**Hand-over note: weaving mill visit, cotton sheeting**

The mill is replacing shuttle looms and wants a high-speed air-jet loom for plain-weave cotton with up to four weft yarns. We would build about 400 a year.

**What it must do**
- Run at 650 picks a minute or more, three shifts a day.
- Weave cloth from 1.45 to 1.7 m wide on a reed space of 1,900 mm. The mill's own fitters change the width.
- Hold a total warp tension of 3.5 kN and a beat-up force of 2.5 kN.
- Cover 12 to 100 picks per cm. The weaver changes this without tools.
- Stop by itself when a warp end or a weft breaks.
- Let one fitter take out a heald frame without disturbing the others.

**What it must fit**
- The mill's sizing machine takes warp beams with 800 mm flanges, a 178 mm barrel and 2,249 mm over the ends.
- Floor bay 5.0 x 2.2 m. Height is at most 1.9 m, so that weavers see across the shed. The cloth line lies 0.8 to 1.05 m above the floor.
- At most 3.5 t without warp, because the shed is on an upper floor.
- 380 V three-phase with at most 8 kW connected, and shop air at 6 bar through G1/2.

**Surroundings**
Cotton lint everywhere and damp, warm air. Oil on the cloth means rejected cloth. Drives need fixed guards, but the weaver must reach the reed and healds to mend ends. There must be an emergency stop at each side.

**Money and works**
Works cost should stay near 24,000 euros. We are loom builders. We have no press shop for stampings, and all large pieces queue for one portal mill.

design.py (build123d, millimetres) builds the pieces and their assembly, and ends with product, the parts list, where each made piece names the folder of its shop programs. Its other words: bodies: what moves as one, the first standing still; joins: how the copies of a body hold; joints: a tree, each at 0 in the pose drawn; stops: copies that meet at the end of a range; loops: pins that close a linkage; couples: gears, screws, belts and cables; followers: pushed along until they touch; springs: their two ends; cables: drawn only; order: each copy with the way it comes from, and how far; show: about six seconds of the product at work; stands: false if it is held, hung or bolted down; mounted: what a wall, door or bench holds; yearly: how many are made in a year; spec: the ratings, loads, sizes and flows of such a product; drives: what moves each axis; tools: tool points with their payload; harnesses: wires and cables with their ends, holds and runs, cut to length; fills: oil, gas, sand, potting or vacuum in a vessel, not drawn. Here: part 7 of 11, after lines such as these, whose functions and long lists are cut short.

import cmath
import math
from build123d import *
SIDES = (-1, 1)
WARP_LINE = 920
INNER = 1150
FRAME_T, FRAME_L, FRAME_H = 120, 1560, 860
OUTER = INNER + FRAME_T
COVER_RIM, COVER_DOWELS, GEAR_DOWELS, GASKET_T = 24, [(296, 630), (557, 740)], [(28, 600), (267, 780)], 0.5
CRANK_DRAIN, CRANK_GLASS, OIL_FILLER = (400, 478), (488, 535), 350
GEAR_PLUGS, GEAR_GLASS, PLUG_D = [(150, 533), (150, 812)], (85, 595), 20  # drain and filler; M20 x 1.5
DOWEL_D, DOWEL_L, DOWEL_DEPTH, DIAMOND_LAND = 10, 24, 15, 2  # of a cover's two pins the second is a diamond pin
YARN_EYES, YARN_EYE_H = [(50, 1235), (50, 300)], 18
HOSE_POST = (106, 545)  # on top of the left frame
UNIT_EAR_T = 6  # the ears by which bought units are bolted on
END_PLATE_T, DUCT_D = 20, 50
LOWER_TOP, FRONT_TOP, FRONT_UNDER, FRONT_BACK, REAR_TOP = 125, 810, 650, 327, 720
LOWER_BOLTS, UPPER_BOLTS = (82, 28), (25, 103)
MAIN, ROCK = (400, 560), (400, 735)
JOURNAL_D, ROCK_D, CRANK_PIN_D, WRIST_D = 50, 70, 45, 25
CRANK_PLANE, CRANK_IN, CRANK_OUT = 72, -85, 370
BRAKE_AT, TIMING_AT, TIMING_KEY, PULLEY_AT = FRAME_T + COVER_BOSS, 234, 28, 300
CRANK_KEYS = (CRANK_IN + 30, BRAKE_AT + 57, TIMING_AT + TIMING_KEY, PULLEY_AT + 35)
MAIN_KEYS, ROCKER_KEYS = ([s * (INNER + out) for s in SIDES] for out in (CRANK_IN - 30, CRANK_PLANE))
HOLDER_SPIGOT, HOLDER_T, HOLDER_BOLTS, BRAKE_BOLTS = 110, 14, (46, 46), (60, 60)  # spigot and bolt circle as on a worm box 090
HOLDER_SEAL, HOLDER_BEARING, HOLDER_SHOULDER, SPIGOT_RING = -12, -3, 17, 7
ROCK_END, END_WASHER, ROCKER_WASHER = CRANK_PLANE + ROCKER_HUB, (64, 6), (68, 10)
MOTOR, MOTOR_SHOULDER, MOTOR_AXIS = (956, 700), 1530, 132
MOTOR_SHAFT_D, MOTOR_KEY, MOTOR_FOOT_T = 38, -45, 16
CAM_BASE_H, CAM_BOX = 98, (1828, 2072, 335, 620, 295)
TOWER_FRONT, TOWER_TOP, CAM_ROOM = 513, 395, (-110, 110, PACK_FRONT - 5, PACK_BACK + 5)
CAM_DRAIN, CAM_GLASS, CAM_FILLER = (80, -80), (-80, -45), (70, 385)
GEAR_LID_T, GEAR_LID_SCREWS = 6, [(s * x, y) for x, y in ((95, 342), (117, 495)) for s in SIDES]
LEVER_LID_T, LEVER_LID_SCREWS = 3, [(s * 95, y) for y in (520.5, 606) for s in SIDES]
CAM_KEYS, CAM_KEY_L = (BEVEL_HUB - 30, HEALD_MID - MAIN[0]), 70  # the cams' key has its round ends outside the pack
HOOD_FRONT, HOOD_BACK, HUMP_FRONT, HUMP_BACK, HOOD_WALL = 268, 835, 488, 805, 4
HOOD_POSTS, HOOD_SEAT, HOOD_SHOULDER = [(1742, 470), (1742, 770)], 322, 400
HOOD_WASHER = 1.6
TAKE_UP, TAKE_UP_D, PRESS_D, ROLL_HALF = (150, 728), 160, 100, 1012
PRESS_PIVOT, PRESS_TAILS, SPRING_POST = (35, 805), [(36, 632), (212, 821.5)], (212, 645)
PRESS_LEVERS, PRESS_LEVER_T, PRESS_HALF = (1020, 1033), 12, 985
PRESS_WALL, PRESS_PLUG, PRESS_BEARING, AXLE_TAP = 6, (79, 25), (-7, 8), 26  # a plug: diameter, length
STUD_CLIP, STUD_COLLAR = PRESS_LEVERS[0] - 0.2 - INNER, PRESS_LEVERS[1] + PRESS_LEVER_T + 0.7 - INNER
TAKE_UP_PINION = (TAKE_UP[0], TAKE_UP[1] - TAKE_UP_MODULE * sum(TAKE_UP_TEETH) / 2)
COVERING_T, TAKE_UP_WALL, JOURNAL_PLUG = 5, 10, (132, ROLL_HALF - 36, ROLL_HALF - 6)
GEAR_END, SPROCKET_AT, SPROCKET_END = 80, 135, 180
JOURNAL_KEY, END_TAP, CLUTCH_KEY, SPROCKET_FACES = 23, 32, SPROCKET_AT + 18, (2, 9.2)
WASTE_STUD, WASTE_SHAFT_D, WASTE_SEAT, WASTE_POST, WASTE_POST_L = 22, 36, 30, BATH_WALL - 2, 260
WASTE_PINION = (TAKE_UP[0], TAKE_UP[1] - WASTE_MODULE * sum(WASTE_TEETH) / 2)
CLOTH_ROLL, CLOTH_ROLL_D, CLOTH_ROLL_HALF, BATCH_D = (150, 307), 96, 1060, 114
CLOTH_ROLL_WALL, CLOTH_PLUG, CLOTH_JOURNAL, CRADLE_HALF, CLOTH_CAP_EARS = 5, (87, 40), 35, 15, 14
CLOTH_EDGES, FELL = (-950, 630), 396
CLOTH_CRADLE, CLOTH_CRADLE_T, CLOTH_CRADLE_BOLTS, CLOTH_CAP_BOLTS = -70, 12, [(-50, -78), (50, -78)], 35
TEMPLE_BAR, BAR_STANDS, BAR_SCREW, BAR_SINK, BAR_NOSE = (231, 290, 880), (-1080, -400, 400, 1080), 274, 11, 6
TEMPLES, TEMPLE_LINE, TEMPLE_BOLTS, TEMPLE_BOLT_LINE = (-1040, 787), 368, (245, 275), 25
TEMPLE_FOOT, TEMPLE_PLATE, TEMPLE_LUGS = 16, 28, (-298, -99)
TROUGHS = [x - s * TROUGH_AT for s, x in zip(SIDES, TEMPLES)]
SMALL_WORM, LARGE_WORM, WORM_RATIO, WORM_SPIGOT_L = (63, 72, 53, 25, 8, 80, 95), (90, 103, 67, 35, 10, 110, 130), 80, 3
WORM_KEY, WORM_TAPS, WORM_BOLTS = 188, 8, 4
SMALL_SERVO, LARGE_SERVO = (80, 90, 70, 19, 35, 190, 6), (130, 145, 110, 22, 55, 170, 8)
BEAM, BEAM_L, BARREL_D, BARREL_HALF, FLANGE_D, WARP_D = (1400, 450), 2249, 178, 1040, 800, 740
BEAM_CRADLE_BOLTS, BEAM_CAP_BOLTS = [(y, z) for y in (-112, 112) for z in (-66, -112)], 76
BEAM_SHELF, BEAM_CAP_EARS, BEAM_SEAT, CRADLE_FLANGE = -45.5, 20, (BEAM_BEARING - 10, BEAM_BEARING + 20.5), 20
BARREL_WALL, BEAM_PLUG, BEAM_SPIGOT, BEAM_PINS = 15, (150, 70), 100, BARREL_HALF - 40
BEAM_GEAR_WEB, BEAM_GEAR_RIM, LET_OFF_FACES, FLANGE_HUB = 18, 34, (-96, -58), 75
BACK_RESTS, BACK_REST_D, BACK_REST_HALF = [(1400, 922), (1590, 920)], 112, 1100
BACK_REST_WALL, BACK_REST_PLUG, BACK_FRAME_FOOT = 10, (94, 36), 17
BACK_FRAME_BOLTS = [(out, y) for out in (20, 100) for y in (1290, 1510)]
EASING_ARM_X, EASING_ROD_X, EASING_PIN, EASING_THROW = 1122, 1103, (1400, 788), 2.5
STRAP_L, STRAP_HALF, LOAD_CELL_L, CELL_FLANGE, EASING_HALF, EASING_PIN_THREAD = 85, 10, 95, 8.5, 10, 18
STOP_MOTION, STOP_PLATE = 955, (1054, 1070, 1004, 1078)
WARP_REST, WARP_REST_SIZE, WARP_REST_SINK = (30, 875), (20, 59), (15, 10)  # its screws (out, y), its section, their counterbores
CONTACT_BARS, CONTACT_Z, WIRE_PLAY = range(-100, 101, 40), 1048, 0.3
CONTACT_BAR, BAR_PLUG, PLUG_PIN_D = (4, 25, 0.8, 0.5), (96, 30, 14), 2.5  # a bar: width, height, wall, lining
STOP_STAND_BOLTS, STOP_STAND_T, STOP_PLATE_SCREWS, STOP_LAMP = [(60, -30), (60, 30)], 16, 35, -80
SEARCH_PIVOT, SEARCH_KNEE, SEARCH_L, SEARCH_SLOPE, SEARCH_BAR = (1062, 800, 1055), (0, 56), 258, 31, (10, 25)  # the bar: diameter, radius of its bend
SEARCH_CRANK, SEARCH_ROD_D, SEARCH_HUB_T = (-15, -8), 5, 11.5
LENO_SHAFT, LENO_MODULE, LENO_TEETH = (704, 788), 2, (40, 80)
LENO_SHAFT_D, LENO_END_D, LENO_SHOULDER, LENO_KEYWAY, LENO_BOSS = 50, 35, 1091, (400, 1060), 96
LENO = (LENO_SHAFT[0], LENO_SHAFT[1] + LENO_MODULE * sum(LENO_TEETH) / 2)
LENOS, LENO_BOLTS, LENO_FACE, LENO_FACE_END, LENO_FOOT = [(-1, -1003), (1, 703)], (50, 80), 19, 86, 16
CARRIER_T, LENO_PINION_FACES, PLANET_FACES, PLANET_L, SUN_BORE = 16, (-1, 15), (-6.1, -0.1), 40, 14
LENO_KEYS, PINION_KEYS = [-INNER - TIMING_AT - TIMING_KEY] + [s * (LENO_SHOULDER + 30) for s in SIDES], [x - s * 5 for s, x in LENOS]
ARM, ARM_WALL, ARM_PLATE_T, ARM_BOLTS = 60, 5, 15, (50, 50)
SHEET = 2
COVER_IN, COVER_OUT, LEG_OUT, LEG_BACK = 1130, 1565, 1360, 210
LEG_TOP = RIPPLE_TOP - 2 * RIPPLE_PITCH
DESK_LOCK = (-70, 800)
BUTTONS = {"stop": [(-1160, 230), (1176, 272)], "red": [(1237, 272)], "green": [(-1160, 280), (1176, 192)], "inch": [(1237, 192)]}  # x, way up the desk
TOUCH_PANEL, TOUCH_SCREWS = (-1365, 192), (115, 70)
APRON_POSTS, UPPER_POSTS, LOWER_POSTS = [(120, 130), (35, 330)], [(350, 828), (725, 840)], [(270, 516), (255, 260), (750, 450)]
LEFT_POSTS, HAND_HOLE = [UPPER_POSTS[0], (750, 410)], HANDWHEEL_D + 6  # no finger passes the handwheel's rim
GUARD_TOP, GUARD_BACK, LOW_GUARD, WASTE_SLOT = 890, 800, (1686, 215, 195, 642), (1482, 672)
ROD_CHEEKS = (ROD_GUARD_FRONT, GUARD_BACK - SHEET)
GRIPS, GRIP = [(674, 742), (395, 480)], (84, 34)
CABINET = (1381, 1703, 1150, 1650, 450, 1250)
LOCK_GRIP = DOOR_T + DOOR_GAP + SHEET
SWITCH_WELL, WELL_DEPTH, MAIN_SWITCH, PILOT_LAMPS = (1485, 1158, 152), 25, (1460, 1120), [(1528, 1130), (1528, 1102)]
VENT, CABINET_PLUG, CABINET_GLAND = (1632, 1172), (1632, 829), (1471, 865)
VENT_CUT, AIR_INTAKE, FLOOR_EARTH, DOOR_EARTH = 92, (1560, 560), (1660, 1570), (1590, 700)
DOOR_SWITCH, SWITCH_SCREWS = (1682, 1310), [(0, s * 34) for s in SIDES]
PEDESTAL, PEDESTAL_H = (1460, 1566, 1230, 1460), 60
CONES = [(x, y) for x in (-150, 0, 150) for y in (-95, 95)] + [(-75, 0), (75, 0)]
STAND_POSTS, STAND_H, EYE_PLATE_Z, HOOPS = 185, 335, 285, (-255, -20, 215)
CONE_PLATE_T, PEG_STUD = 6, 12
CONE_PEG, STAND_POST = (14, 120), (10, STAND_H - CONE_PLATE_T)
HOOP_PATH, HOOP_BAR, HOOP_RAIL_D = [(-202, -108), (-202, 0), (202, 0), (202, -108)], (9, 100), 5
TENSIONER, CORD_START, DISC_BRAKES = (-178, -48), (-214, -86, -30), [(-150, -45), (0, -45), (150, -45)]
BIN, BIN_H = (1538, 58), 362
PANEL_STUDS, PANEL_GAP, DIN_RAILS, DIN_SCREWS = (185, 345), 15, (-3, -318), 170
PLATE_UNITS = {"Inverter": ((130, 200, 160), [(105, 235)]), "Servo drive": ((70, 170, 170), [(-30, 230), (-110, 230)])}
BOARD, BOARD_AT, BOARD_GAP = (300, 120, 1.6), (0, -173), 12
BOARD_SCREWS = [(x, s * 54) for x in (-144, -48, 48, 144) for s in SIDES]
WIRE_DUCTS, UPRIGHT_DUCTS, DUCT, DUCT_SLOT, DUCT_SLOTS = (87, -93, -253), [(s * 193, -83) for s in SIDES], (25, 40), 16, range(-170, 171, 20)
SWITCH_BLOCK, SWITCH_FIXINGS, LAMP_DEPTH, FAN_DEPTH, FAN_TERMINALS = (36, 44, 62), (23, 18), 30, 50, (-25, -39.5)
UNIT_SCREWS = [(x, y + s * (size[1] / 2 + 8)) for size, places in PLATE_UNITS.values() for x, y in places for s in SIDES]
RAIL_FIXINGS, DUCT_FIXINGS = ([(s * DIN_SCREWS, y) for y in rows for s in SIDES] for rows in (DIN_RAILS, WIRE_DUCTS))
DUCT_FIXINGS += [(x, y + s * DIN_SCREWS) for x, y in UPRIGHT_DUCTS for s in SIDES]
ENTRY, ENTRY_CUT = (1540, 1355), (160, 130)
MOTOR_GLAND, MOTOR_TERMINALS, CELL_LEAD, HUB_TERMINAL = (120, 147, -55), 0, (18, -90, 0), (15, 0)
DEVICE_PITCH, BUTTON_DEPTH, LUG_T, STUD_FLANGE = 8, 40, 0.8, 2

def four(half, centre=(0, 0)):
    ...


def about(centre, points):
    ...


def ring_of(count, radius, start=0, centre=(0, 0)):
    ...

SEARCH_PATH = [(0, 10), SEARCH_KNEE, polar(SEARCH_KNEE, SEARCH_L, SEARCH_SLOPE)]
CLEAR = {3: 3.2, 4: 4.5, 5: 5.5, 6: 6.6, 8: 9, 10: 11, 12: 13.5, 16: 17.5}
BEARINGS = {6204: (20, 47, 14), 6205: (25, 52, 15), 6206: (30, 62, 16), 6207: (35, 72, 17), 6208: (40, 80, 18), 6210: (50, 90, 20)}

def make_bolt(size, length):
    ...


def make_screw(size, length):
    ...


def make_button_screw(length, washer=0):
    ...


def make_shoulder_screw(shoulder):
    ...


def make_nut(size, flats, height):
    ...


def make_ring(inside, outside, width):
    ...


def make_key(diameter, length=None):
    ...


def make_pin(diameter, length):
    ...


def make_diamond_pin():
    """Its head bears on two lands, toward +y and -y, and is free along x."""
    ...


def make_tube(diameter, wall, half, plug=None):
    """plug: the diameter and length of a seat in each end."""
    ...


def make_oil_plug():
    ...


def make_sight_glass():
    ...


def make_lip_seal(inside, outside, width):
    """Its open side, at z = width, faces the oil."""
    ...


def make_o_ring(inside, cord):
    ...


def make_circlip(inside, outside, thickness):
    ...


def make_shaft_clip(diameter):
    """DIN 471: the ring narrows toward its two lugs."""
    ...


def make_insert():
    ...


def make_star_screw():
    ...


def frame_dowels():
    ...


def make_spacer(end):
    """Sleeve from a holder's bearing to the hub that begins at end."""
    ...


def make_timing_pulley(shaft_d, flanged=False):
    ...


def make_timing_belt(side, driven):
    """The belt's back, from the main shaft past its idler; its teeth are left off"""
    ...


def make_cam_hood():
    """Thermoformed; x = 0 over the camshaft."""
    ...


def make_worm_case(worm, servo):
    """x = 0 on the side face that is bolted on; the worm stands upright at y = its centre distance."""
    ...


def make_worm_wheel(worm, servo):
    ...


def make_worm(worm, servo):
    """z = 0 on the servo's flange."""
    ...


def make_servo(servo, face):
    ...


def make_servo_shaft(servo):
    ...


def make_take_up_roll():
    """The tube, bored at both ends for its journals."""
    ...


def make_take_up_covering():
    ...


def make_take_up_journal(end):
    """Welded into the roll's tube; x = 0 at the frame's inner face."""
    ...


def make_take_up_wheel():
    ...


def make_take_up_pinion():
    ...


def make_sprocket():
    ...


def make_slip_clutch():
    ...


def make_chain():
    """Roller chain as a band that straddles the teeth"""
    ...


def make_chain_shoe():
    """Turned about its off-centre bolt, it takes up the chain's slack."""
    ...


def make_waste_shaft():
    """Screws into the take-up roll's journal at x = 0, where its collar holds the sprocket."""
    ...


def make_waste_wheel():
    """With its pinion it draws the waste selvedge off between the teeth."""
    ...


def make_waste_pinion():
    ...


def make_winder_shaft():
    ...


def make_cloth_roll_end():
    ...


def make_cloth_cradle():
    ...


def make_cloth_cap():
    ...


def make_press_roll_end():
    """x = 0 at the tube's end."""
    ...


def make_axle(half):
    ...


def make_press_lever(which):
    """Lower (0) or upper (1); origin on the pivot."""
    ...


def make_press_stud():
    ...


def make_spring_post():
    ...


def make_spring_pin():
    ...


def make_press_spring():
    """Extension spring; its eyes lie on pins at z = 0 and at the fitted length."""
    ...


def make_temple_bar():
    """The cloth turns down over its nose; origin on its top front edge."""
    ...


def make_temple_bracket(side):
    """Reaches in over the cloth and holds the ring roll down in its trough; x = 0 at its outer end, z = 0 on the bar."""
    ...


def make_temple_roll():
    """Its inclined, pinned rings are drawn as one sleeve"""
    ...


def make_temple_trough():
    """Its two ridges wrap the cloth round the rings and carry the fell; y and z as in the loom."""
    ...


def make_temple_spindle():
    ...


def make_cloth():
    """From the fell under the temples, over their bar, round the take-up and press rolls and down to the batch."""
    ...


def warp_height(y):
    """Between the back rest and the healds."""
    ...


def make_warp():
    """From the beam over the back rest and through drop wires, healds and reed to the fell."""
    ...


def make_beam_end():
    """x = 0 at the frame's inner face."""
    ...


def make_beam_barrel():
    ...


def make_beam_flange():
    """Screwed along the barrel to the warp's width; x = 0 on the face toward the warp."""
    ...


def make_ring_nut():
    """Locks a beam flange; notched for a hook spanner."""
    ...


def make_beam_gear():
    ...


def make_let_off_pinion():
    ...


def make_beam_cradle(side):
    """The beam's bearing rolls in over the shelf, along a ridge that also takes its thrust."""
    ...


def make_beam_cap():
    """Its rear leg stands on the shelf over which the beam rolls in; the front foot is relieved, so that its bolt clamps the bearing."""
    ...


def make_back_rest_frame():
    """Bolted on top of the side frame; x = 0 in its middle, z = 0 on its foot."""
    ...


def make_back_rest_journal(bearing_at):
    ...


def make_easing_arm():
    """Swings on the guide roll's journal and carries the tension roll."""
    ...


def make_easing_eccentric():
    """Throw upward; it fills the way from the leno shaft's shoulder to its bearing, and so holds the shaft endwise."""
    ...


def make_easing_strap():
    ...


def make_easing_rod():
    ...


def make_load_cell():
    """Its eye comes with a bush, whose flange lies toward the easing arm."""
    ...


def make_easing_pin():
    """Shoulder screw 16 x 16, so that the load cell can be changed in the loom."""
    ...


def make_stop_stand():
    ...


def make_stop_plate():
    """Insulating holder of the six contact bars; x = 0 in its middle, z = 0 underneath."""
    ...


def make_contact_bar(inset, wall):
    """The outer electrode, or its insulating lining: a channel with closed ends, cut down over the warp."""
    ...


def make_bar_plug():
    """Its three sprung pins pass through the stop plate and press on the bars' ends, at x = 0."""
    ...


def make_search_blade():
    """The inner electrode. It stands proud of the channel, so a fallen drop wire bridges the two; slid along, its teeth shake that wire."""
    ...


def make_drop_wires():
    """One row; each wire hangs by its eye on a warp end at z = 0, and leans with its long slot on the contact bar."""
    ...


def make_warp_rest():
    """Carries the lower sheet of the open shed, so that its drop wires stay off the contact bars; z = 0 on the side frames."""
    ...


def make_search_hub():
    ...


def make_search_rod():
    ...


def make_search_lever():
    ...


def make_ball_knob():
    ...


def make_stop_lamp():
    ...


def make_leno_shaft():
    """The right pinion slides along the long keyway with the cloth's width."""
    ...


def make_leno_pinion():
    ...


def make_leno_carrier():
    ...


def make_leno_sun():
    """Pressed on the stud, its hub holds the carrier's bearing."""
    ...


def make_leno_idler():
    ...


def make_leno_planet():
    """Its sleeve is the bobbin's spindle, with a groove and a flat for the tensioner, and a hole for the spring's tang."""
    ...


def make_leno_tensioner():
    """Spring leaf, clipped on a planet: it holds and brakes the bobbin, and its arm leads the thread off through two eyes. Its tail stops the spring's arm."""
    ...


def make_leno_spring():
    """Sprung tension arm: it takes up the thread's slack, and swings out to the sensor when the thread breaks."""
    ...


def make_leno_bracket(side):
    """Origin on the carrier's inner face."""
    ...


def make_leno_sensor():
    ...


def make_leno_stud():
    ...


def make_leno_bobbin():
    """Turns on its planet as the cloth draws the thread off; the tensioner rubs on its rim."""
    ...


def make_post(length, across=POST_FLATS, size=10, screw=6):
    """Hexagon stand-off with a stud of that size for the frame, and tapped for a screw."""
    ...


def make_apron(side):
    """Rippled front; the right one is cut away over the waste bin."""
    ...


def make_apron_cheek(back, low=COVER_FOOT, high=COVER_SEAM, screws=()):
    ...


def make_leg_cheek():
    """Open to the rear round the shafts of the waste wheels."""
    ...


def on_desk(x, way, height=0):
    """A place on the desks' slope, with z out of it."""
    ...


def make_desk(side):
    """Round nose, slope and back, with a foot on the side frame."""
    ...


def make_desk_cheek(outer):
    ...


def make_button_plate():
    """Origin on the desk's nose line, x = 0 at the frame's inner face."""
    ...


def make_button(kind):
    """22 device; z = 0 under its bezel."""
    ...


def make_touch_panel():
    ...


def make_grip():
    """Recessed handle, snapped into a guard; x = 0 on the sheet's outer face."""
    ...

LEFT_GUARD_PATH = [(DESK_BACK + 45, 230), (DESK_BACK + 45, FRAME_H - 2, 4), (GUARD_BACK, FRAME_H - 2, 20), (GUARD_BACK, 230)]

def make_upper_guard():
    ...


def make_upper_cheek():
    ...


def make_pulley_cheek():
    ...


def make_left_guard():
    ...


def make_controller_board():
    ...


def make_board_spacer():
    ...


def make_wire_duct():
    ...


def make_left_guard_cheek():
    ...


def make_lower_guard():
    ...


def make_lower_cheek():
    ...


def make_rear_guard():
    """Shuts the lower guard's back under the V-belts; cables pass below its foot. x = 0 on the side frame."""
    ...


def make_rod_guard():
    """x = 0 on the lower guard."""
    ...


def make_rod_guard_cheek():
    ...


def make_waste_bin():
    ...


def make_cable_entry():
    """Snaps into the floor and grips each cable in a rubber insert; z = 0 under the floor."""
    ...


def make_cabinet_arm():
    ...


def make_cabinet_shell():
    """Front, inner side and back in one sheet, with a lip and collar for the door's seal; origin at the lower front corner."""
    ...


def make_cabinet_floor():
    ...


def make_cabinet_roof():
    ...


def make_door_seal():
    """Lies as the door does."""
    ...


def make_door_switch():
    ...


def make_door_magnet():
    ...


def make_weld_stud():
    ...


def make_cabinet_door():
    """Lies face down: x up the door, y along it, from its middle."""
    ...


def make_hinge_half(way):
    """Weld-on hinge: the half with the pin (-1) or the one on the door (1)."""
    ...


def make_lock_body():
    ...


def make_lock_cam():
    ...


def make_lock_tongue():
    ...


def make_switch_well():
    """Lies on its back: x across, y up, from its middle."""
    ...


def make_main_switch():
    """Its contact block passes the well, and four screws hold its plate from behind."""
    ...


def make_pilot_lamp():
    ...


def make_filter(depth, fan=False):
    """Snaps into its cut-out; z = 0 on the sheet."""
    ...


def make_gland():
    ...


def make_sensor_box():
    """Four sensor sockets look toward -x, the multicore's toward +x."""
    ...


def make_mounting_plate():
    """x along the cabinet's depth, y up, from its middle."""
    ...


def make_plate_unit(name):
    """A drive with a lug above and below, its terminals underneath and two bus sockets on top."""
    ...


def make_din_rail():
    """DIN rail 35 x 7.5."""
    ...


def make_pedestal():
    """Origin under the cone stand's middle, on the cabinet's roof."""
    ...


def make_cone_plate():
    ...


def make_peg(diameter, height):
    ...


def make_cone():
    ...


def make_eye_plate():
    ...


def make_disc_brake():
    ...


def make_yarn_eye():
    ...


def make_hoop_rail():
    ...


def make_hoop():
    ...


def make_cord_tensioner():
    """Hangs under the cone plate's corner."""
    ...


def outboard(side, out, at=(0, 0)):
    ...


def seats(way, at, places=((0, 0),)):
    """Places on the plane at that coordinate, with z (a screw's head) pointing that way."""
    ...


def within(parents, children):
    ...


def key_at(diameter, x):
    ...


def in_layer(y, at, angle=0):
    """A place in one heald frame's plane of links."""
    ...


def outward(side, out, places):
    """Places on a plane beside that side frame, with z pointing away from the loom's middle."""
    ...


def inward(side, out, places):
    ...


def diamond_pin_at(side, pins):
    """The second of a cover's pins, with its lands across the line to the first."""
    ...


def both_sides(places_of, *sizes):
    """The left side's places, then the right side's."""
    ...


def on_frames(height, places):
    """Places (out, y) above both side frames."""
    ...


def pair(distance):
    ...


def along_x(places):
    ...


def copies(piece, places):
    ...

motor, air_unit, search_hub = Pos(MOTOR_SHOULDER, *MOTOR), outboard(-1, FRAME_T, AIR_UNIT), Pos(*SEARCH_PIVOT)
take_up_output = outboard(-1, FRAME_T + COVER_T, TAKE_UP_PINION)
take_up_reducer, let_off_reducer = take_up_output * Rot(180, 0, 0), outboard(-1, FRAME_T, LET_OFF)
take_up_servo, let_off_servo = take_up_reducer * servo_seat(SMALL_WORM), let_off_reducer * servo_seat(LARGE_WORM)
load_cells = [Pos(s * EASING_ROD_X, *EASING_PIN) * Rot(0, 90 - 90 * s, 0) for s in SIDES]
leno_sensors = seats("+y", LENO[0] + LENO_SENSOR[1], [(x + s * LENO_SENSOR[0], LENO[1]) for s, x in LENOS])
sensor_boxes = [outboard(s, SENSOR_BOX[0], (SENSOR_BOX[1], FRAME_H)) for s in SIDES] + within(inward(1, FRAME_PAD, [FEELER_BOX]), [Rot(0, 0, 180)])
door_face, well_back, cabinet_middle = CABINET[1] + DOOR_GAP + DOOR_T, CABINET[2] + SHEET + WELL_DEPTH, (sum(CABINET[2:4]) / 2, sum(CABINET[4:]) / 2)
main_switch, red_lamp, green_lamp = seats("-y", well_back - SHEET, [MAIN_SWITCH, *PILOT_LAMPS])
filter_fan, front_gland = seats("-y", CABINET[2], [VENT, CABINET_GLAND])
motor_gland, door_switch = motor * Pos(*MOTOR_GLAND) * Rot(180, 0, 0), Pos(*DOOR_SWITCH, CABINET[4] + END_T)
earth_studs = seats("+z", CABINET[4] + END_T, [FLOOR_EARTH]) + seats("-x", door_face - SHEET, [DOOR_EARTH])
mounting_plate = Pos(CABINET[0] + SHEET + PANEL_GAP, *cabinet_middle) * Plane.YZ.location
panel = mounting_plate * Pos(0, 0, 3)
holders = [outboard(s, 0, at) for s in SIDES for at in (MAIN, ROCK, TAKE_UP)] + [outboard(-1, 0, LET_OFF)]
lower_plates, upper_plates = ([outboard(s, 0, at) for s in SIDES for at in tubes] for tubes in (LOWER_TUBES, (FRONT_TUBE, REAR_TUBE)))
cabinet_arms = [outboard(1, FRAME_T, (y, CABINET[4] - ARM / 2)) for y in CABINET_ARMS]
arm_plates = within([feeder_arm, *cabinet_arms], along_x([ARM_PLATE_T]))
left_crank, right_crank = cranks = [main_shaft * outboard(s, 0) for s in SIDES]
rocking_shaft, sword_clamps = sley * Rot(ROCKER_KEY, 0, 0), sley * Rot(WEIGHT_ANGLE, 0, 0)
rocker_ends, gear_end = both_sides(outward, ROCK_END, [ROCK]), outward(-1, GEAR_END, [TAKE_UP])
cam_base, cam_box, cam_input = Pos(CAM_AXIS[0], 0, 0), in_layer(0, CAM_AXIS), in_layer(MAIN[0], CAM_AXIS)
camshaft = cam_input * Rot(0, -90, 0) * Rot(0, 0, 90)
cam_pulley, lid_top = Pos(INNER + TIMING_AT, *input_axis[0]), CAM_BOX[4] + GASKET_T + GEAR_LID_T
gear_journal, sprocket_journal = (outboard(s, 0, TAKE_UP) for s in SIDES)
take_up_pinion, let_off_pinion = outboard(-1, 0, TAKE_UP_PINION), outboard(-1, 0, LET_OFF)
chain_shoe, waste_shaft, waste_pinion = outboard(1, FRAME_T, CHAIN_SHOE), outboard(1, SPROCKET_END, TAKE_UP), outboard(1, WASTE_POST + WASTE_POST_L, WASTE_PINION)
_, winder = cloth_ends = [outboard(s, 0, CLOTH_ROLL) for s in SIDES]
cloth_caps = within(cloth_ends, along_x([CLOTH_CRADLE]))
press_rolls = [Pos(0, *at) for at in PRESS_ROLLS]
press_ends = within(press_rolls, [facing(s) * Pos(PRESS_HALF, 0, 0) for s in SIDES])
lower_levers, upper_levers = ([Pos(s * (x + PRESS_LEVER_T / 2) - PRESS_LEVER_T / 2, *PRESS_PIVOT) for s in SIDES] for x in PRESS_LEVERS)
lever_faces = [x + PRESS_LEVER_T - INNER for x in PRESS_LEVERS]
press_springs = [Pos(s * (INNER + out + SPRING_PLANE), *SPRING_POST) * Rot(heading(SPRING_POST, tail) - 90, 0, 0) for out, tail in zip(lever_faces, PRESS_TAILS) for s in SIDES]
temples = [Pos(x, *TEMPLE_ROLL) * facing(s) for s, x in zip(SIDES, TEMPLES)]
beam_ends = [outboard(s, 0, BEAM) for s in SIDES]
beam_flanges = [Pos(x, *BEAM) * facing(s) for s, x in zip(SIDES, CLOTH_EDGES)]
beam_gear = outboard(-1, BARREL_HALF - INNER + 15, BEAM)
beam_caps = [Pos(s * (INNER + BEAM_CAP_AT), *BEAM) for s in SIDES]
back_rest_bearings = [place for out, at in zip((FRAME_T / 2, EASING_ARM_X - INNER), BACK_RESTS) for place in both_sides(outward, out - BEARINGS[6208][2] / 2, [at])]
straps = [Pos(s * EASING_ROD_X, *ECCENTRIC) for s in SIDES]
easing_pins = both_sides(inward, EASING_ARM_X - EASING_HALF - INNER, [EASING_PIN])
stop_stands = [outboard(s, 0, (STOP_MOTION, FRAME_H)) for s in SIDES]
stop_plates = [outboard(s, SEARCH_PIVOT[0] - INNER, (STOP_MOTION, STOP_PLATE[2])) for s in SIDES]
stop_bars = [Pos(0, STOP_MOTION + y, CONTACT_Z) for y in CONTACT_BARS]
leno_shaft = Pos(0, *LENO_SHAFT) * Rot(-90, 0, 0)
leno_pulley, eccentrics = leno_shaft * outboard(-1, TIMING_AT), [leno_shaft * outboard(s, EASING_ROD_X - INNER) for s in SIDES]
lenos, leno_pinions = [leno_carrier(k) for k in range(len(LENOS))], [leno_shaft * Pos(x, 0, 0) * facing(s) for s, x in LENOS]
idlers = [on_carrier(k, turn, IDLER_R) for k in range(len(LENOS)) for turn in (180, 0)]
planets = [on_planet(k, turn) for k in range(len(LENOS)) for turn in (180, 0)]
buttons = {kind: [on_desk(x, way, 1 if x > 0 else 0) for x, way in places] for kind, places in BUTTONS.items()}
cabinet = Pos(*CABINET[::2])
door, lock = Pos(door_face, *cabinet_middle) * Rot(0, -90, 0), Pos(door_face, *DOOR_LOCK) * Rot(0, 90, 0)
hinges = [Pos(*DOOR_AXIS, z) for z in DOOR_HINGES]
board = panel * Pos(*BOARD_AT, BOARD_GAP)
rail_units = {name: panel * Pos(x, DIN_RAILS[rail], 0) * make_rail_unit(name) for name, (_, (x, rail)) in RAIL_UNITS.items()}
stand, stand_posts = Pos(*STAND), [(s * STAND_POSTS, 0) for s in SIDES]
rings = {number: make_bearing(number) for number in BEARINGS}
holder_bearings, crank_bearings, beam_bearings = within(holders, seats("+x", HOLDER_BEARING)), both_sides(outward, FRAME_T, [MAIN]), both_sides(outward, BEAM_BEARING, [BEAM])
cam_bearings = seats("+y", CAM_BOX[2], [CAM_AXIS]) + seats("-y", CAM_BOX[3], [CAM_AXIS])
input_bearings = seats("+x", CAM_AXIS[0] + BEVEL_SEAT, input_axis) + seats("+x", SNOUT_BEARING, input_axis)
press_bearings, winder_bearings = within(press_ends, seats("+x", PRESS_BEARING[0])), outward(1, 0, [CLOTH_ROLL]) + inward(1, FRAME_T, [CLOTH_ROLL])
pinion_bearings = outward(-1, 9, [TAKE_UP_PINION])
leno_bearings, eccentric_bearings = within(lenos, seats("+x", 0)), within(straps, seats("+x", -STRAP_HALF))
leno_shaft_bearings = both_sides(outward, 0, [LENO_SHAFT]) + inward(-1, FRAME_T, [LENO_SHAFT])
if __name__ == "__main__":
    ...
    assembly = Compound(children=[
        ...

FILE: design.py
        *copies(make_bolt(6, 16), within([cam_base], seats("+z", lid_top, GEAR_LID_SCREWS) + seats("+z", TOWER_TOP + LEVER_LID_T, LEVER_LID_SCREWS))),  # Lid bolt
        *copies(make_post(HOOD_SHOULDER - HOOD_WALL - CAM_BASE_H), seats("+z", CAM_BASE_H, HOOD_POSTS)),  # Hood post
        cam_base * make_cam_hood(),  # Cam hood-1
        *copies(make_button_screw(16, HOOD_WASHER), seats("+z", HOOD_SHOULDER + HOOD_WASHER, HOOD_POSTS)),  # Hood screw

        Pos(0, *TAKE_UP) * make_take_up_roll(),  # Take up roll-1
        Pos(0, *TAKE_UP) * make_take_up_covering(),  # Take up covering-1
        gear_journal * make_take_up_journal(GEAR_END),  # Gear journal-1
        sprocket_journal * make_take_up_journal(SPROCKET_END),  # Sprocket journal-1
        gear_journal * make_take_up_wheel(),  # Take up wheel-1
        take_up_pinion * make_take_up_pinion(),  # Take up pinion-1
        *copies(make_lip_seal(25, 40, 7), inward(-1, FRAME_T + GASKET_T + 7, [TAKE_UP_PINION])),  # Pinion seal
        take_up_reducer * make_worm_case(SMALL_WORM, SMALL_SERVO),  # Take up reducer-1
        take_up_output * make_worm_wheel(SMALL_WORM, SMALL_SERVO),  # Take up worm wheel-1
        take_up_servo * make_worm(SMALL_WORM, SMALL_SERVO),  # Take up worm-1
        take_up_servo * make_servo(SMALL_SERVO, -1),  # Take up servo-1
        take_up_servo * make_servo_shaft(SMALL_SERVO),  # Take up servo shaft-1
        *copies(make_screw(6, 20), within([take_up_servo], seats("+z", 10, ring_of(4, SMALL_SERVO[1] / 2, 45)))),  # Take up servo screw
        *copies(make_spacer(SPROCKET_AT), outward(1, HOLDER_SHOULDER, [TAKE_UP])),  # Sprocket spacer
        outboard(1, SPROCKET_AT, TAKE_UP) * make_sprocket(),  # Sprocket-1
        outboard(1, SPROCKET_AT) * make_chain(),  # Chain-1
        chain_shoe * make_chain_shoe(),  # Chain shoe-1
        waste_shaft * make_waste_shaft(),  # Waste shaft-1
        waste_shaft * make_waste_wheel(),  # Waste wheel-1
        *copies(make_post(WASTE_POST_L), outward(1, WASTE_POST, [WASTE_PINION])),  # Waste post
        waste_pinion * make_waste_pinion(),  # Waste pinion-1
        outboard(1, SPROCKET_AT, CLOTH_ROLL) * make_slip_clutch(),  # Slip clutch-1
        winder * make_winder_shaft(),  # Winder shaft-1
        Pos(0, *CLOTH_ROLL) * make_tube(CLOTH_ROLL_D, CLOTH_ROLL_WALL, CLOTH_ROLL_HALF, CLOTH_PLUG),  # Cloth roll-1
        *copies(make_cloth_roll_end(), cloth_ends),  # Cloth roll end
        *copies(make_cloth_cradle(), cloth_ends),  # Cloth cradle
        *copies(make_cloth_cap(), cloth_caps),  # Cloth cap
        *copies(make_star_screw(), within(cloth_caps, seats("+z", CLOTH_CAP_EARS, pair(CLOTH_CAP_BOLTS)))),  # Star screw
        *copies(make_tube(PRESS_D - 2 * COVERING_T, PRESS_WALL, PRESS_HALF, PRESS_PLUG), press_rolls),  # Press roll
        *copies(make_tube(PRESS_D, COVERING_T, PRESS_HALF), press_rolls),  # Press covering
        *copies(make_press_roll_end(), press_ends),  # Press roll end
        *copies(make_shaft_clip(25), within(press_ends, seats("+x", PRESS_BEARING[1]))),  # Axle circlip
        *copies(make_axle(PRESS_LEVERS[0]), [press_rolls[0], Pos(0, *PRESS_TAILS[0])]),  # Lower axle
        press_rolls[1] * make_axle(PRESS_LEVERS[1]),  # Upper axle-1
        *copies(make_press_lever(0), lower_levers),  # Lower press lever
        *copies(make_press_lever(1), upper_levers),  # Upper press lever
        *copies(make_press_stud(), [outboard(s, 0, PRESS_PIVOT) for s in SIDES]),  # Press stud
        *copies(make_shaft_clip(20), both_sides(inward, STUD_CLIP, [PRESS_PIVOT])),  # Stud circlip
        *copies(make_spring_post(), [outboard(s, 0, SPRING_POST) for s in SIDES]),  # Spring post
        *copies(make_spring_pin(), [outboard(s, out, tail) for out, tail in zip(lever_faces, PRESS_TAILS) for s in SIDES]),  # Spring pin
        *copies(make_press_spring(), press_springs),  # Press spring
        Pos(0, TEMPLE_BAR[0], WARP_LINE) * make_temple_bar(),  # Temple bar-1
        *copies(make_ring(CLEAR[10], 30, TEMPLE_BAR[2] - FRONT_TOP), seats("+z", FRONT_TOP, [(x, BAR_SCREW) for x in BAR_STANDS])),  # Bar stand
        *copies(make_screw(10, 110), seats("+z", WARP_LINE - BAR_SINK, [(x, BAR_SCREW) for x in BAR_STANDS])),  # Bar screw
        Pos(TEMPLES[0], TEMPLE_LINE, WARP_LINE) * make_temple_bracket(-1),  # Left temple-1
        Pos(TEMPLES[1], TEMPLE_LINE, WARP_LINE) * make_temple_bracket(1),  # Right temple-1
        *copies(make_temple_trough(), along_x(TROUGHS)),  # Temple trough
        *copies(make_temple_roll(), within(temples, along_x([TEMPLE_LUGS[0] + 0.5]))),  # Temple roll
        *copies(make_temple_spindle(), within(temples, seats("+x", TEMPLE_LUGS[0] - 10))),  # Temple spindle
        Pos(0, 0, 0) * make_cloth(),  # Cloth-1
        *copies(make_ring(CLOTH_ROLL_D, BATCH_D, CLOTH_EDGES[1] - CLOTH_EDGES[0]), seats("+x", CLOTH_EDGES[0], [CLOTH_ROLL])),  # Cloth batch

        Pos(0, 0, 0) * make_warp(),  # Warp-1

        *copies(make_ring(BARREL_D, WARP_D, CLOTH_EDGES[1] - CLOTH_EDGES[0]), seats("+x", CLOTH_EDGES[0], [BEAM])),  # Warp pack
        Pos(0, *BEAM) * make_beam_barrel(),  # Beam barrel-1
        *copies(make_beam_end(), beam_ends),  # Beam end
        *copies(make_beam_flange(), beam_flanges),  # Beam flange
        *copies(make_ring_nut(), within(beam_flanges, along_x([FLANGE_HUB]))),  # Ring nut
        beam_gear * make_beam_gear(),  # Beam gear-1
        Pos(-INNER, *BEAM) * make_beam_cradle(-1),  # Left beam cradle-1
        Pos(INNER, *BEAM) * make_beam_cradle(1),  # Right beam cradle-1
        *copies(make_beam_cap(), beam_caps),  # Beam cap
        let_off_pinion * make_let_off_pinion(),  # Let off pinion-1
        let_off_reducer * make_worm_case(LARGE_WORM, LARGE_SERVO),  # Let off reducer-1
        *copies(make_bolt(10, 150), within(holders[-1:], seats("-x", -HOLDER_T, four(HOLDER_BOLTS)))),  # Let off bolt
        let_off_reducer * make_worm_wheel(LARGE_WORM, LARGE_SERVO),  # Let off worm wheel-1
        let_off_servo * make_worm(LARGE_WORM, LARGE_SERVO),  # Let off worm-1
        let_off_servo * make_servo(LARGE_SERVO, 1),  # Let off servo-1
        let_off_servo * make_servo_shaft(LARGE_SERVO),  # Let off servo shaft-1
        *copies(make_back_rest_frame(), on_frames(0, [(FRAME_T / 2, 0)])),  # Back rest frame
        *copies(make_tube(BACK_REST_D, BACK_REST_WALL, BACK_REST_HALF, BACK_REST_PLUG), [Pos(0, *at) for at in BACK_RESTS]),  # Back rest roll
        *copies(make_back_rest_journal(FRAME_T / 2), [outboard(s, 0, BACK_RESTS[0]) for s in SIDES]),  # Guide journal
        *copies(make_back_rest_journal(EASING_ARM_X - INNER), [outboard(s, 0, BACK_RESTS[1]) for s in SIDES]),  # Tension journal
        *copies(make_shaft_clip(40), within(back_rest_bearings, seats("+z", BEARINGS[6208][2]))),  # Journal circlip
        *copies(make_easing_arm(), [Pos(s * EASING_ARM_X, *BACK_RESTS[0]) for s in SIDES]),  # Easing arm
        *copies(make_ring(JOURNAL_D, 56.06, 30), both_sides(outward, BACK_REST_HALF + 0.2 - INNER, BACK_RESTS[:1])),  # Easing bush
        *copies(make_easing_eccentric(), eccentrics),  # Easing eccentric
        *copies(make_easing_strap(), straps),  # Easing strap
        *copies(make_easing_rod(), within(straps, [Pos(0, STRAP_L, 0) * Rot(0, 0, 90)])),  # Easing rod
        *copies(make_load_cell(), load_cells),  # Load cell
        *copies(make_easing_pin(), easing_pins),  # Easing pin

        *copies(make_stop_stand(), stop_stands),  # Stop stand
        *copies(make_stop_plate(), stop_plates),  # Stop plate
        *copies(make_screw(8, 35), within(stop_plates, seats("-z", -STOP_STAND_T, pair(STOP_PLATE_SCREWS)))),  # Stop plate screw
        *copies(make_stop_lamp(), within(stop_plates[1:], seats("-z", 0, [(0, STOP_LAMP)]))),  # Stop lamp
        *copies(make_contact_bar(0, CONTACT_BAR[2]), stop_bars),  # Contact bar
        *copies(make_contact_bar(*CONTACT_BAR[2:]), stop_bars),  # Bar lining
        *copies(make_bar_plug(), within(stop_bars[1::3], along_x(SEARCH_PIVOT[:1]))),  # Bar plug
        *copies(make_search_blade(), stop_bars),  # Search blade
        *copies(make_drop_wires(), [Pos(0, y, warp_height(y)) for y in (STOP_MOTION + bar - WIRE_PLAY for bar in CONTACT_BARS)]),  # Drop wires
        Pos(0, WARP_REST[1], FRAME_H) * make_warp_rest(),  # Warp rest-1
        *copies(make_screw(8, 65), on_frames(WARP_REST_SIZE[1] - WARP_REST_SINK[1], [WARP_REST])),  # Warp rest screw
        search_hub * make_search_hub(),  # Search hub-1
        search_hub * Pos(0, -SEARCH_HUB_T / 2, 0) * make_search_lever(),  # Search lever-1
        search_hub * in_layer(-SEARCH_HUB_T / 2, SEARCH_PATH[-1], SEARCH_SLOPE - 90) * make_ball_knob(),  # Ball knob-1
        *copies(make_search_rod(), within([search_hub], seats("+y", -SEARCH_HUB_T, [SEARCH_CRANK]))),  # Search rod
        *copies(make_pin(4, 16), within([search_hub], seats("-y", 9, [(0, -15)]))),  # Search stop pin
        *copies(make_ring(8.4, 16, 0.5), within([search_hub], seats("-y", -SEARCH_HUB_T))),  # Wave washer
        *copies(make_shoulder_screw(SEARCH_HUB_T + 0.5), within([search_hub], seats("-y", 0))),  # Search pivot
        leno_shaft * make_leno_shaft(),  # Leno shaft-1
        leno_pulley * make_timing_pulley(LENO_END_D),  # Leno pulley-1
        Pos(-INNER - TIMING_AT, 0, 0) * make_timing_belt(-1, LENO_SHAFT),  # Leno belt-1
        *copies(make_leno_pinion(), leno_pinions),  # Leno pinion
        Pos(LENOS[0][1], *LENO) * make_leno_bracket(-1),  # Left leno bracket-1
        Pos(LENOS[1][1], *LENO) * make_leno_bracket(1),  # Right leno bracket-1
        *copies(make_leno_stud(), lenos),  # Leno stud
        *copies(make_leno_carrier(), lenos),  # Leno carrier
        *copies(make_leno_sun(), lenos),  # Leno sun
        *copies(make_leno_idler(), idlers),  # Leno idler
        *copies(make_shoulder_screw(6.2), within(idlers, seats("-x", 0))),  # Short pivot
        *copies(make_leno_planet(), planets),  # Leno planet
        *copies(make_shoulder_screw(PLANET_L), within(planets, seats("-x", 0)) + within([waste_pinion], seats("+x", 0))),  # Long pivot
        *copies(make_leno_bobbin(), planets),  # Leno bobbin
        *copies(make_leno_tensioner(), planets),  # Leno tensioner
        *copies(make_leno_spring(), planets),  # Leno spring
        *copies(make_leno_sensor(), leno_sensors),  # Leno sensor
        *copies(make_insert(), within(idlers + planets, seats("+x", 0)) + within([search_hub], seats("+y", 0))),  # Threaded insert

        Pos(-INNER, 0, 0) * make_apron(-1),  # Left apron-1
        Pos(INNER, 0, 0) * make_apron(1),  # Right apron-1
        *copies(make_apron_cheek(-2), along_x([-COVER_IN - SHEET, COVER_IN])),  # Inner apron cheek
        Pos(-COVER_OUT, 0, 0) * make_apron_cheek(LEFT_GUARD_PATH[0][0] - 2, screws=APRON_POSTS),  # Left apron cheek-1
        Pos(COVER_OUT - SHEET, 0, 0) * make_apron_cheek(5, low=LEG_TOP),  # Right apron cheek-1
        Pos(LEG_OUT - SHEET, 0, 0) * make_leg_cheek(),  # Leg cheek-1
        Pos(-INNER, 0, 0) * make_desk(-1),  # Left desk-1
        Pos(INNER, 0, 0) * make_desk(1),  # Right desk-1
        *copies(make_desk_cheek(False), along_x([-COVER_IN - SHEET, COVER_IN])),  # Inner desk cheek
        *copies(make_desk_cheek(True), along_x([-COVER_OUT, COVER_OUT - SHEET])),  # Outer desk cheek
        on_desk(INNER, 0) * make_button_plate(),  # Button plate-1
        on_desk(*TOUCH_PANEL) * make_touch_panel(),  # Touch panel-1
        *copies(make_button("stop"), buttons["stop"]),  # Emergency stop
        *copies(make_button("flat"), buttons["red"]),  # Stop button
        *copies(make_button("flat"), buttons["green"]),  # Start button
        *copies(make_button("selector"), buttons["inch"]),  # Inching switch
        Pos(INNER, 0, 0) * make_upper_guard(),  # Upper guard-1
        Pos(COVER_OUT - SHEET, 0, 0) * make_upper_cheek(),  # Upper cheek-1
        Pos(MOTOR_SHOULDER - 5 - SHEET, 0, 0) * make_pulley_cheek(),  # Pulley cheek-1
        Pos(INNER, 0, 0) * make_lower_guard(),  # Lower guard-1
        Pos(LOW_GUARD[0] - SHEET, 0, 0) * make_lower_cheek(),  # Lower cheek-1
        Pos(OUTER, 0, 0) * make_rear_guard(),  # Rear guard-1
        Pos(LOW_GUARD[0], 0, 0) * make_rod_guard(),  # Rod guard-1
        *copies(make_rod_guard_cheek(), [Pos(LOW_GUARD[0], y, 0) for y in ROD_CHEEKS]),  # Rod guard cheek
        Pos(-INNER, 0, 0) * make_left_guard(),  # Left guard-1
        Pos(-COVER_OUT, 0, 0) * make_left_guard_cheek(),  # Left guard cheek-1
        *copies(make_grip(), [Pos(x, *at) for x, at in zip((COVER_OUT, LOW_GUARD[0]), GRIPS)]),  # Grip
        *copies(make_post(COVER_OUT - SHEET - OUTER), outward(-1, FRAME_T, APRON_POSTS + LEFT_POSTS) + outward(1, FRAME_T, UPPER_POSTS)),  # Cover post
        *copies(make_post(LEG_OUT - SHEET - OUTER), outward(1, FRAME_T, APRON_POSTS) + on_frames(0, [HOSE_POST])[:1]),  # Short post
        *copies(make_post(LOW_GUARD[0] - SHEET - OUTER), outward(1, FRAME_T, LOWER_POSTS)),  # Long post
        Pos(*BIN, 0) * make_waste_bin(),  # Waste bin-1

        *copies(make_cabinet_arm(), cabinet_arms),  # Cabinet arm
        cabinet * make_cabinet_shell(),  # Cabinet shell-1
        cabinet * make_cabinet_floor(),  # Cabinet floor-1
        Pos(CABINET[0], CABINET[2], CABINET[5]) * make_cabinet_roof(),  # Cabinet roof-1
        door * make_cabinet_door(),  # Cabinet door-1
        door * make_door_seal(),  # Door seal-1
        *copies(make_hinge_half(-1), hinges),  # Hinge pin half
        *copies(make_hinge_half(1), hinges),  # Hinge door half
        lock * make_lock_body(),  # Lock body-1
        lock * make_lock_cam(),  # Lock cam-1
        lock * make_lock_tongue(),  # Lock tongue-1
        door_switch * make_door_switch(),  # Door switch-1
        *copies(make_door_magnet(), seats("-x", door_face - SHEET, [(DOOR_SWITCH[1], CABINET[4] + 48)])),  # Door magnet
        *copies(make_weld_stud(), earth_studs),  # Earth stud
        *copies(make_switch_well(), seats("-y", well_back, [SWITCH_WELL[:2]])),  # Switch well
        main_switch * make_main_switch(),  # Main switch-1
        red_lamp * make_pilot_lamp(),  # Red lamp-1
        green_lamp * make_pilot_lamp(),  # Green lamp-1
        *copies(make_nut(16, 20, 4), seats("+y", well_back, PILOT_LAMPS)),  # Lamp nut
        filter_fan * make_filter(FAN_DEPTH, fan=True),  # Filter fan-1
        *copies(make_filter(20), seats("+y", CABINET[3], [AIR_INTAKE])),  # Intake filter
        *copies(make_button("plug"), both_sides(outward, COVER_OUT - INNER, [DESK_LOCK]) + seats("-y", CABINET[2], [CABINET_PLUG])),  # Blanking plug
        *copies(make_gland(), [front_gland, motor_gland]),  # Cable gland
        Pos(*ENTRY, CABINET[4]) * make_cable_entry(),  # Cable entry-1
        *copies(make_nut(22, 27, 5), [*both_sides(inward, COVER_OUT - SHEET - INNER, [DESK_LOCK]), *seats("+y", CABINET[2] + SHEET, [CABINET_PLUG, CABINET_GLAND]),
                                      *within([lock], seats("-z", -SHEET)), *[on_desk(x, way, -SHEET - 5) for x, way in sorted(sum(BUTTONS.values(), []))]]),  # Panel nut
        mounting_plate * make_mounting_plate(),  # Mounting plate-1
        *copies(make_nut(6, 10, PANEL_GAP), within([mounting_plate], seats("-z", 0, four(PANEL_STUDS)))),  # Plate spacer
        *copies(make_button_screw(8), within([mounting_plate], seats("-z", -PANEL_GAP - SHEET, four(PANEL_STUDS))) + within([panel], seats("+z", 0, four(PANEL_STUDS)))),  # Plate screw
        *copies(make_plate_unit("Inverter"), within([panel], seats("+z", 0, PLATE_UNITS["Inverter"][1]))),  # Inverter
        *copies(make_plate_unit("Servo drive"), within([panel], seats("+z", 0, PLATE_UNITS["Servo drive"][1]))),  # Servo drive
        *copies(make_din_rail(), [panel * Pos(0, y, 0) for y in DIN_RAILS]),  # DIN rail
        *copies(make_wire_duct(), [panel * Pos(0, y, 0) for y in WIRE_DUCTS] + [panel * Pos(*at, 0) * Rot(0, 0, 90) for at in UPRIGHT_DUCTS]),  # Wire duct
        *copies(make_screw(5, 10), within([panel], seats("+z", 3, UNIT_SCREWS) + seats("+z", 1, RAIL_FIXINGS + DUCT_FIXINGS))
                + within([door_switch], seats("+z", UNIT_EAR_T, SWITCH_SCREWS)) + within([lock], seats("-z", -LOCK_GRIP - 3))),  # Screw M5x10
        rail_units["Breaker"],  # Breaker-1
        rail_units["Contactor"],  # Contactor-1
        rail_units["Safety relay"],  # Safety relay-1
        rail_units["Power supply"],  # Power supply-1
        rail_units["Terminal row"],  # Terminal row-1
        board * make_controller_board(),  # Controller board-1
        *copies(make_board_spacer(), within([board], seats("+z", -BOARD_GAP, BOARD_SCREWS))),  # Board spacer
        *copies(make_screw(3, 6), within([board], seats("+z", BOARD[2], BOARD_SCREWS)) + within([main_switch], seats("-z", -SHEET, four(SWITCH_FIXINGS)))
                + within([search_hub], seats("-y", -SEARCH_HUB_T - LUG_T, [HUB_TERMINAL]))),  # Board screw
        *copies(make_sensor_box(), sensor_boxes),  # Sensor box

        stand * Pos(0, 0, -PEDESTAL_H) * make_pedestal(),  # Pedestal-1
        stand * make_cone_plate(),  # Cone plate-1
        stand * Pos(*TENSIONER, 0) * make_cord_tensioner(),  # Cord tensioner-1
        *copies(make_peg(*CONE_PEG), within([stand], seats("+z", CONE_PLATE_T, CONES))),  # Cone peg
        *copies(make_cone(), within([stand], seats("+z", CONE_PLATE_T, CONES))),  # Cone
        *copies(make_peg(*STAND_POST), within([stand], seats("+z", CONE_PLATE_T, stand_posts))),  # Stand post
        stand * Pos(0, 0, EYE_PLATE_Z) * make_eye_plate(),  # Eye plate-1
        *copies(make_disc_brake(), within([stand], seats("+z", EYE_PLATE_Z + 3, DISC_BRAKES))),  # Disc tensioner
        *copies(make_hoop_rail(), within([stand], seats("+x", HOOPS[0] - 8, [(0, STAND_H + HOOP_RAIL_D / 2)]))),  # Hoop rail
        *copies(make_hoop(), [stand * Pos(x, 0, STAND_H + HOOP_RAIL_D + HOOP_BAR[0] / 2) for x in HOOPS]),  # Hoop
        *copies(make_yarn_eye(), [Pos(INNER + out, y, FRAME_H) for out, y in YARN_EYES]),  # Yarn eye

        *copies(rings[6210][0], holder_bearings + crank_bearings + beam_bearings + eccentric_bearings),  # Bearing 6210 inner
        *copies(rings[6210][1], holder_bearings + crank_bearings + beam_bearings + eccentric_bearings),  # Bearing 6210 outer
        *copies(rings[6208][0], back_rest_bearings),  # Back rest bearing inner
        *copies(rings[6208][1], back_rest_bearings),  # Back rest bearing outer
        *copies(rings[6207][0], cam_bearings + leno_shaft_bearings),  # Bearing 6207 inner
        *copies(rings[6207][1], cam_bearings + leno_shaft_bearings),  # Bearing 6207 outer
        *copies(rings[6206][0], input_bearings),  # Input bearing inner
        *copies(rings[6206][1], input_bearings),  # Input bearing outer
        *copies(rings[6205][0], press_bearings + winder_bearings),  # Bearing 6205 inner
        *copies(rings[6205][1], press_bearings + winder_bearings),  # Bearing 6205 outer
        *copies(rings[6204][0], pinion_bearings + leno_bearings),  # Bearing 6204 inner
        *copies(rings[6204][1], pinion_bearings + leno_bearings),  # Bearing 6204 outer
        *copies(make_key(JOURNAL_D), [*within(cranks, [key_at(JOURNAL_D, x) for x in (MAIN_KEYS[1] - INNER, *CRANK_KEYS)]),
                                      *[journal * key_at(JOURNAL_D, end - JOURNAL_KEY) for journal, end in ((gear_journal, GEAR_END), (sprocket_journal, SPROCKET_END))],
                                      *[rocking_shaft * key_at(JOURNAL_D, x) for x in ROCKER_KEYS], *[leno_shaft * key_at(LENO_SHAFT_D, x) for x in PINION_KEYS]]),  # Key 14x40
        *copies(make_key(35), [motor * key_at(MOTOR_SHAFT_D, MOTOR_KEY), camshaft * key_at(35, CAM_KEYS[0]), let_off_pinion * key_at(35, WORM_KEY),
                               *[leno_shaft * key_at(LENO_END_D, x) for x in LENO_KEYS]]),  # Key 10x50
        camshaft * key_at(35, CAM_KEYS[1]) * make_key(35, CAM_KEY_L),  # Key 10x70-1
        *copies(make_key(25), [cam_pulley * key_at(30, TIMING_KEY), take_up_pinion * key_at(25, WORM_KEY), winder * key_at(25, CLUTCH_KEY)]),  # Key 8x40
        *copies(make_circlip(80, 93.5, 3), within(holders, seats("+x", HOLDER_SHOULDER))),  # Holder circlip
        *copies(make_o_ring(105, 3), within(holders, seats("+x", SPIGOT_RING))),  # Holder O ring
        *copies(make_lip_seal(JOURNAL_D, 72, 8), within(holders, seats("+x", HOLDER_SEAL)) + both_sides(inward, FRAME_T + 30, [MAIN])),  # Lip seal
        *copies(make_oil_plug(), [*both_sides(inward, 0, [CRANK_DRAIN]), *on_frames(0, [(CRANK_PLANE, OIL_FILLER)]), *inward(-1, 0, GEAR_PLUGS),
                                  *within([cam_box], seats("+y", CAM_BOX[3], [CAM_DRAIN])), cam_base * Pos(*CAM_FILLER, lid_top)]),  # Oil plug

        *copies(make_sight_glass(), inward(-1, 0, [CRANK_GLASS, GEAR_GLASS]) + inward(1, 0, [CRANK_GLASS]) + within([cam_box], seats("+y", CAM_BOX[3], [CAM_GLASS]))),  # Sight glass
        *copies(make_pin(DOWEL_D + 0.01, DOWEL_L), [*both_sides(inward, DOWEL_DEPTH - 1, frame_dowels()), *both_sides(outward, FRAME_T + 1 - DOWEL_DEPTH, COVER_DOWELS[:1]),
                                                   *within(beam_ends, [Rot(turn, 0, 0) * Pos(BEAM_PINS - INNER, 0, BARREL_D / 2 - DOWEL_L - 3) for turn in (0, 180)]), *outward(-1, FRAME_T + 1 - DOWEL_DEPTH, GEAR_DOWELS[:1])]),  # Dowel
        *copies(make_diamond_pin(), [diamond_pin_at(s, COVER_DOWELS) for s in SIDES] + [diamond_pin_at(-1, GEAR_DOWELS)]),  # Diamond pin
        *copies(make_bolt(16, 45), [*within(lower_plates, seats("-x", -END_PLATE_T, four(LOWER_BOLTS))), *within(upper_plates, seats("-x", -END_PLATE_T, four(UPPER_BOLTS))),
                                    *both_sides(inward, -CRADLE_FLANGE, about(BEAM, BEAM_CRADLE_BOLTS)), *on_frames(BACK_FRAME_FOOT, BACK_FRAME_BOLTS),
                                    *within(rocker_ends, seats("+z", ROCKER_WASHER[1]))]),  # Bolt M16x45
        *copies(make_bolt(12, 35), within(arm_plates, seats("+x", 0, four(ARM_BOLTS)))),  # Bolt M12x35
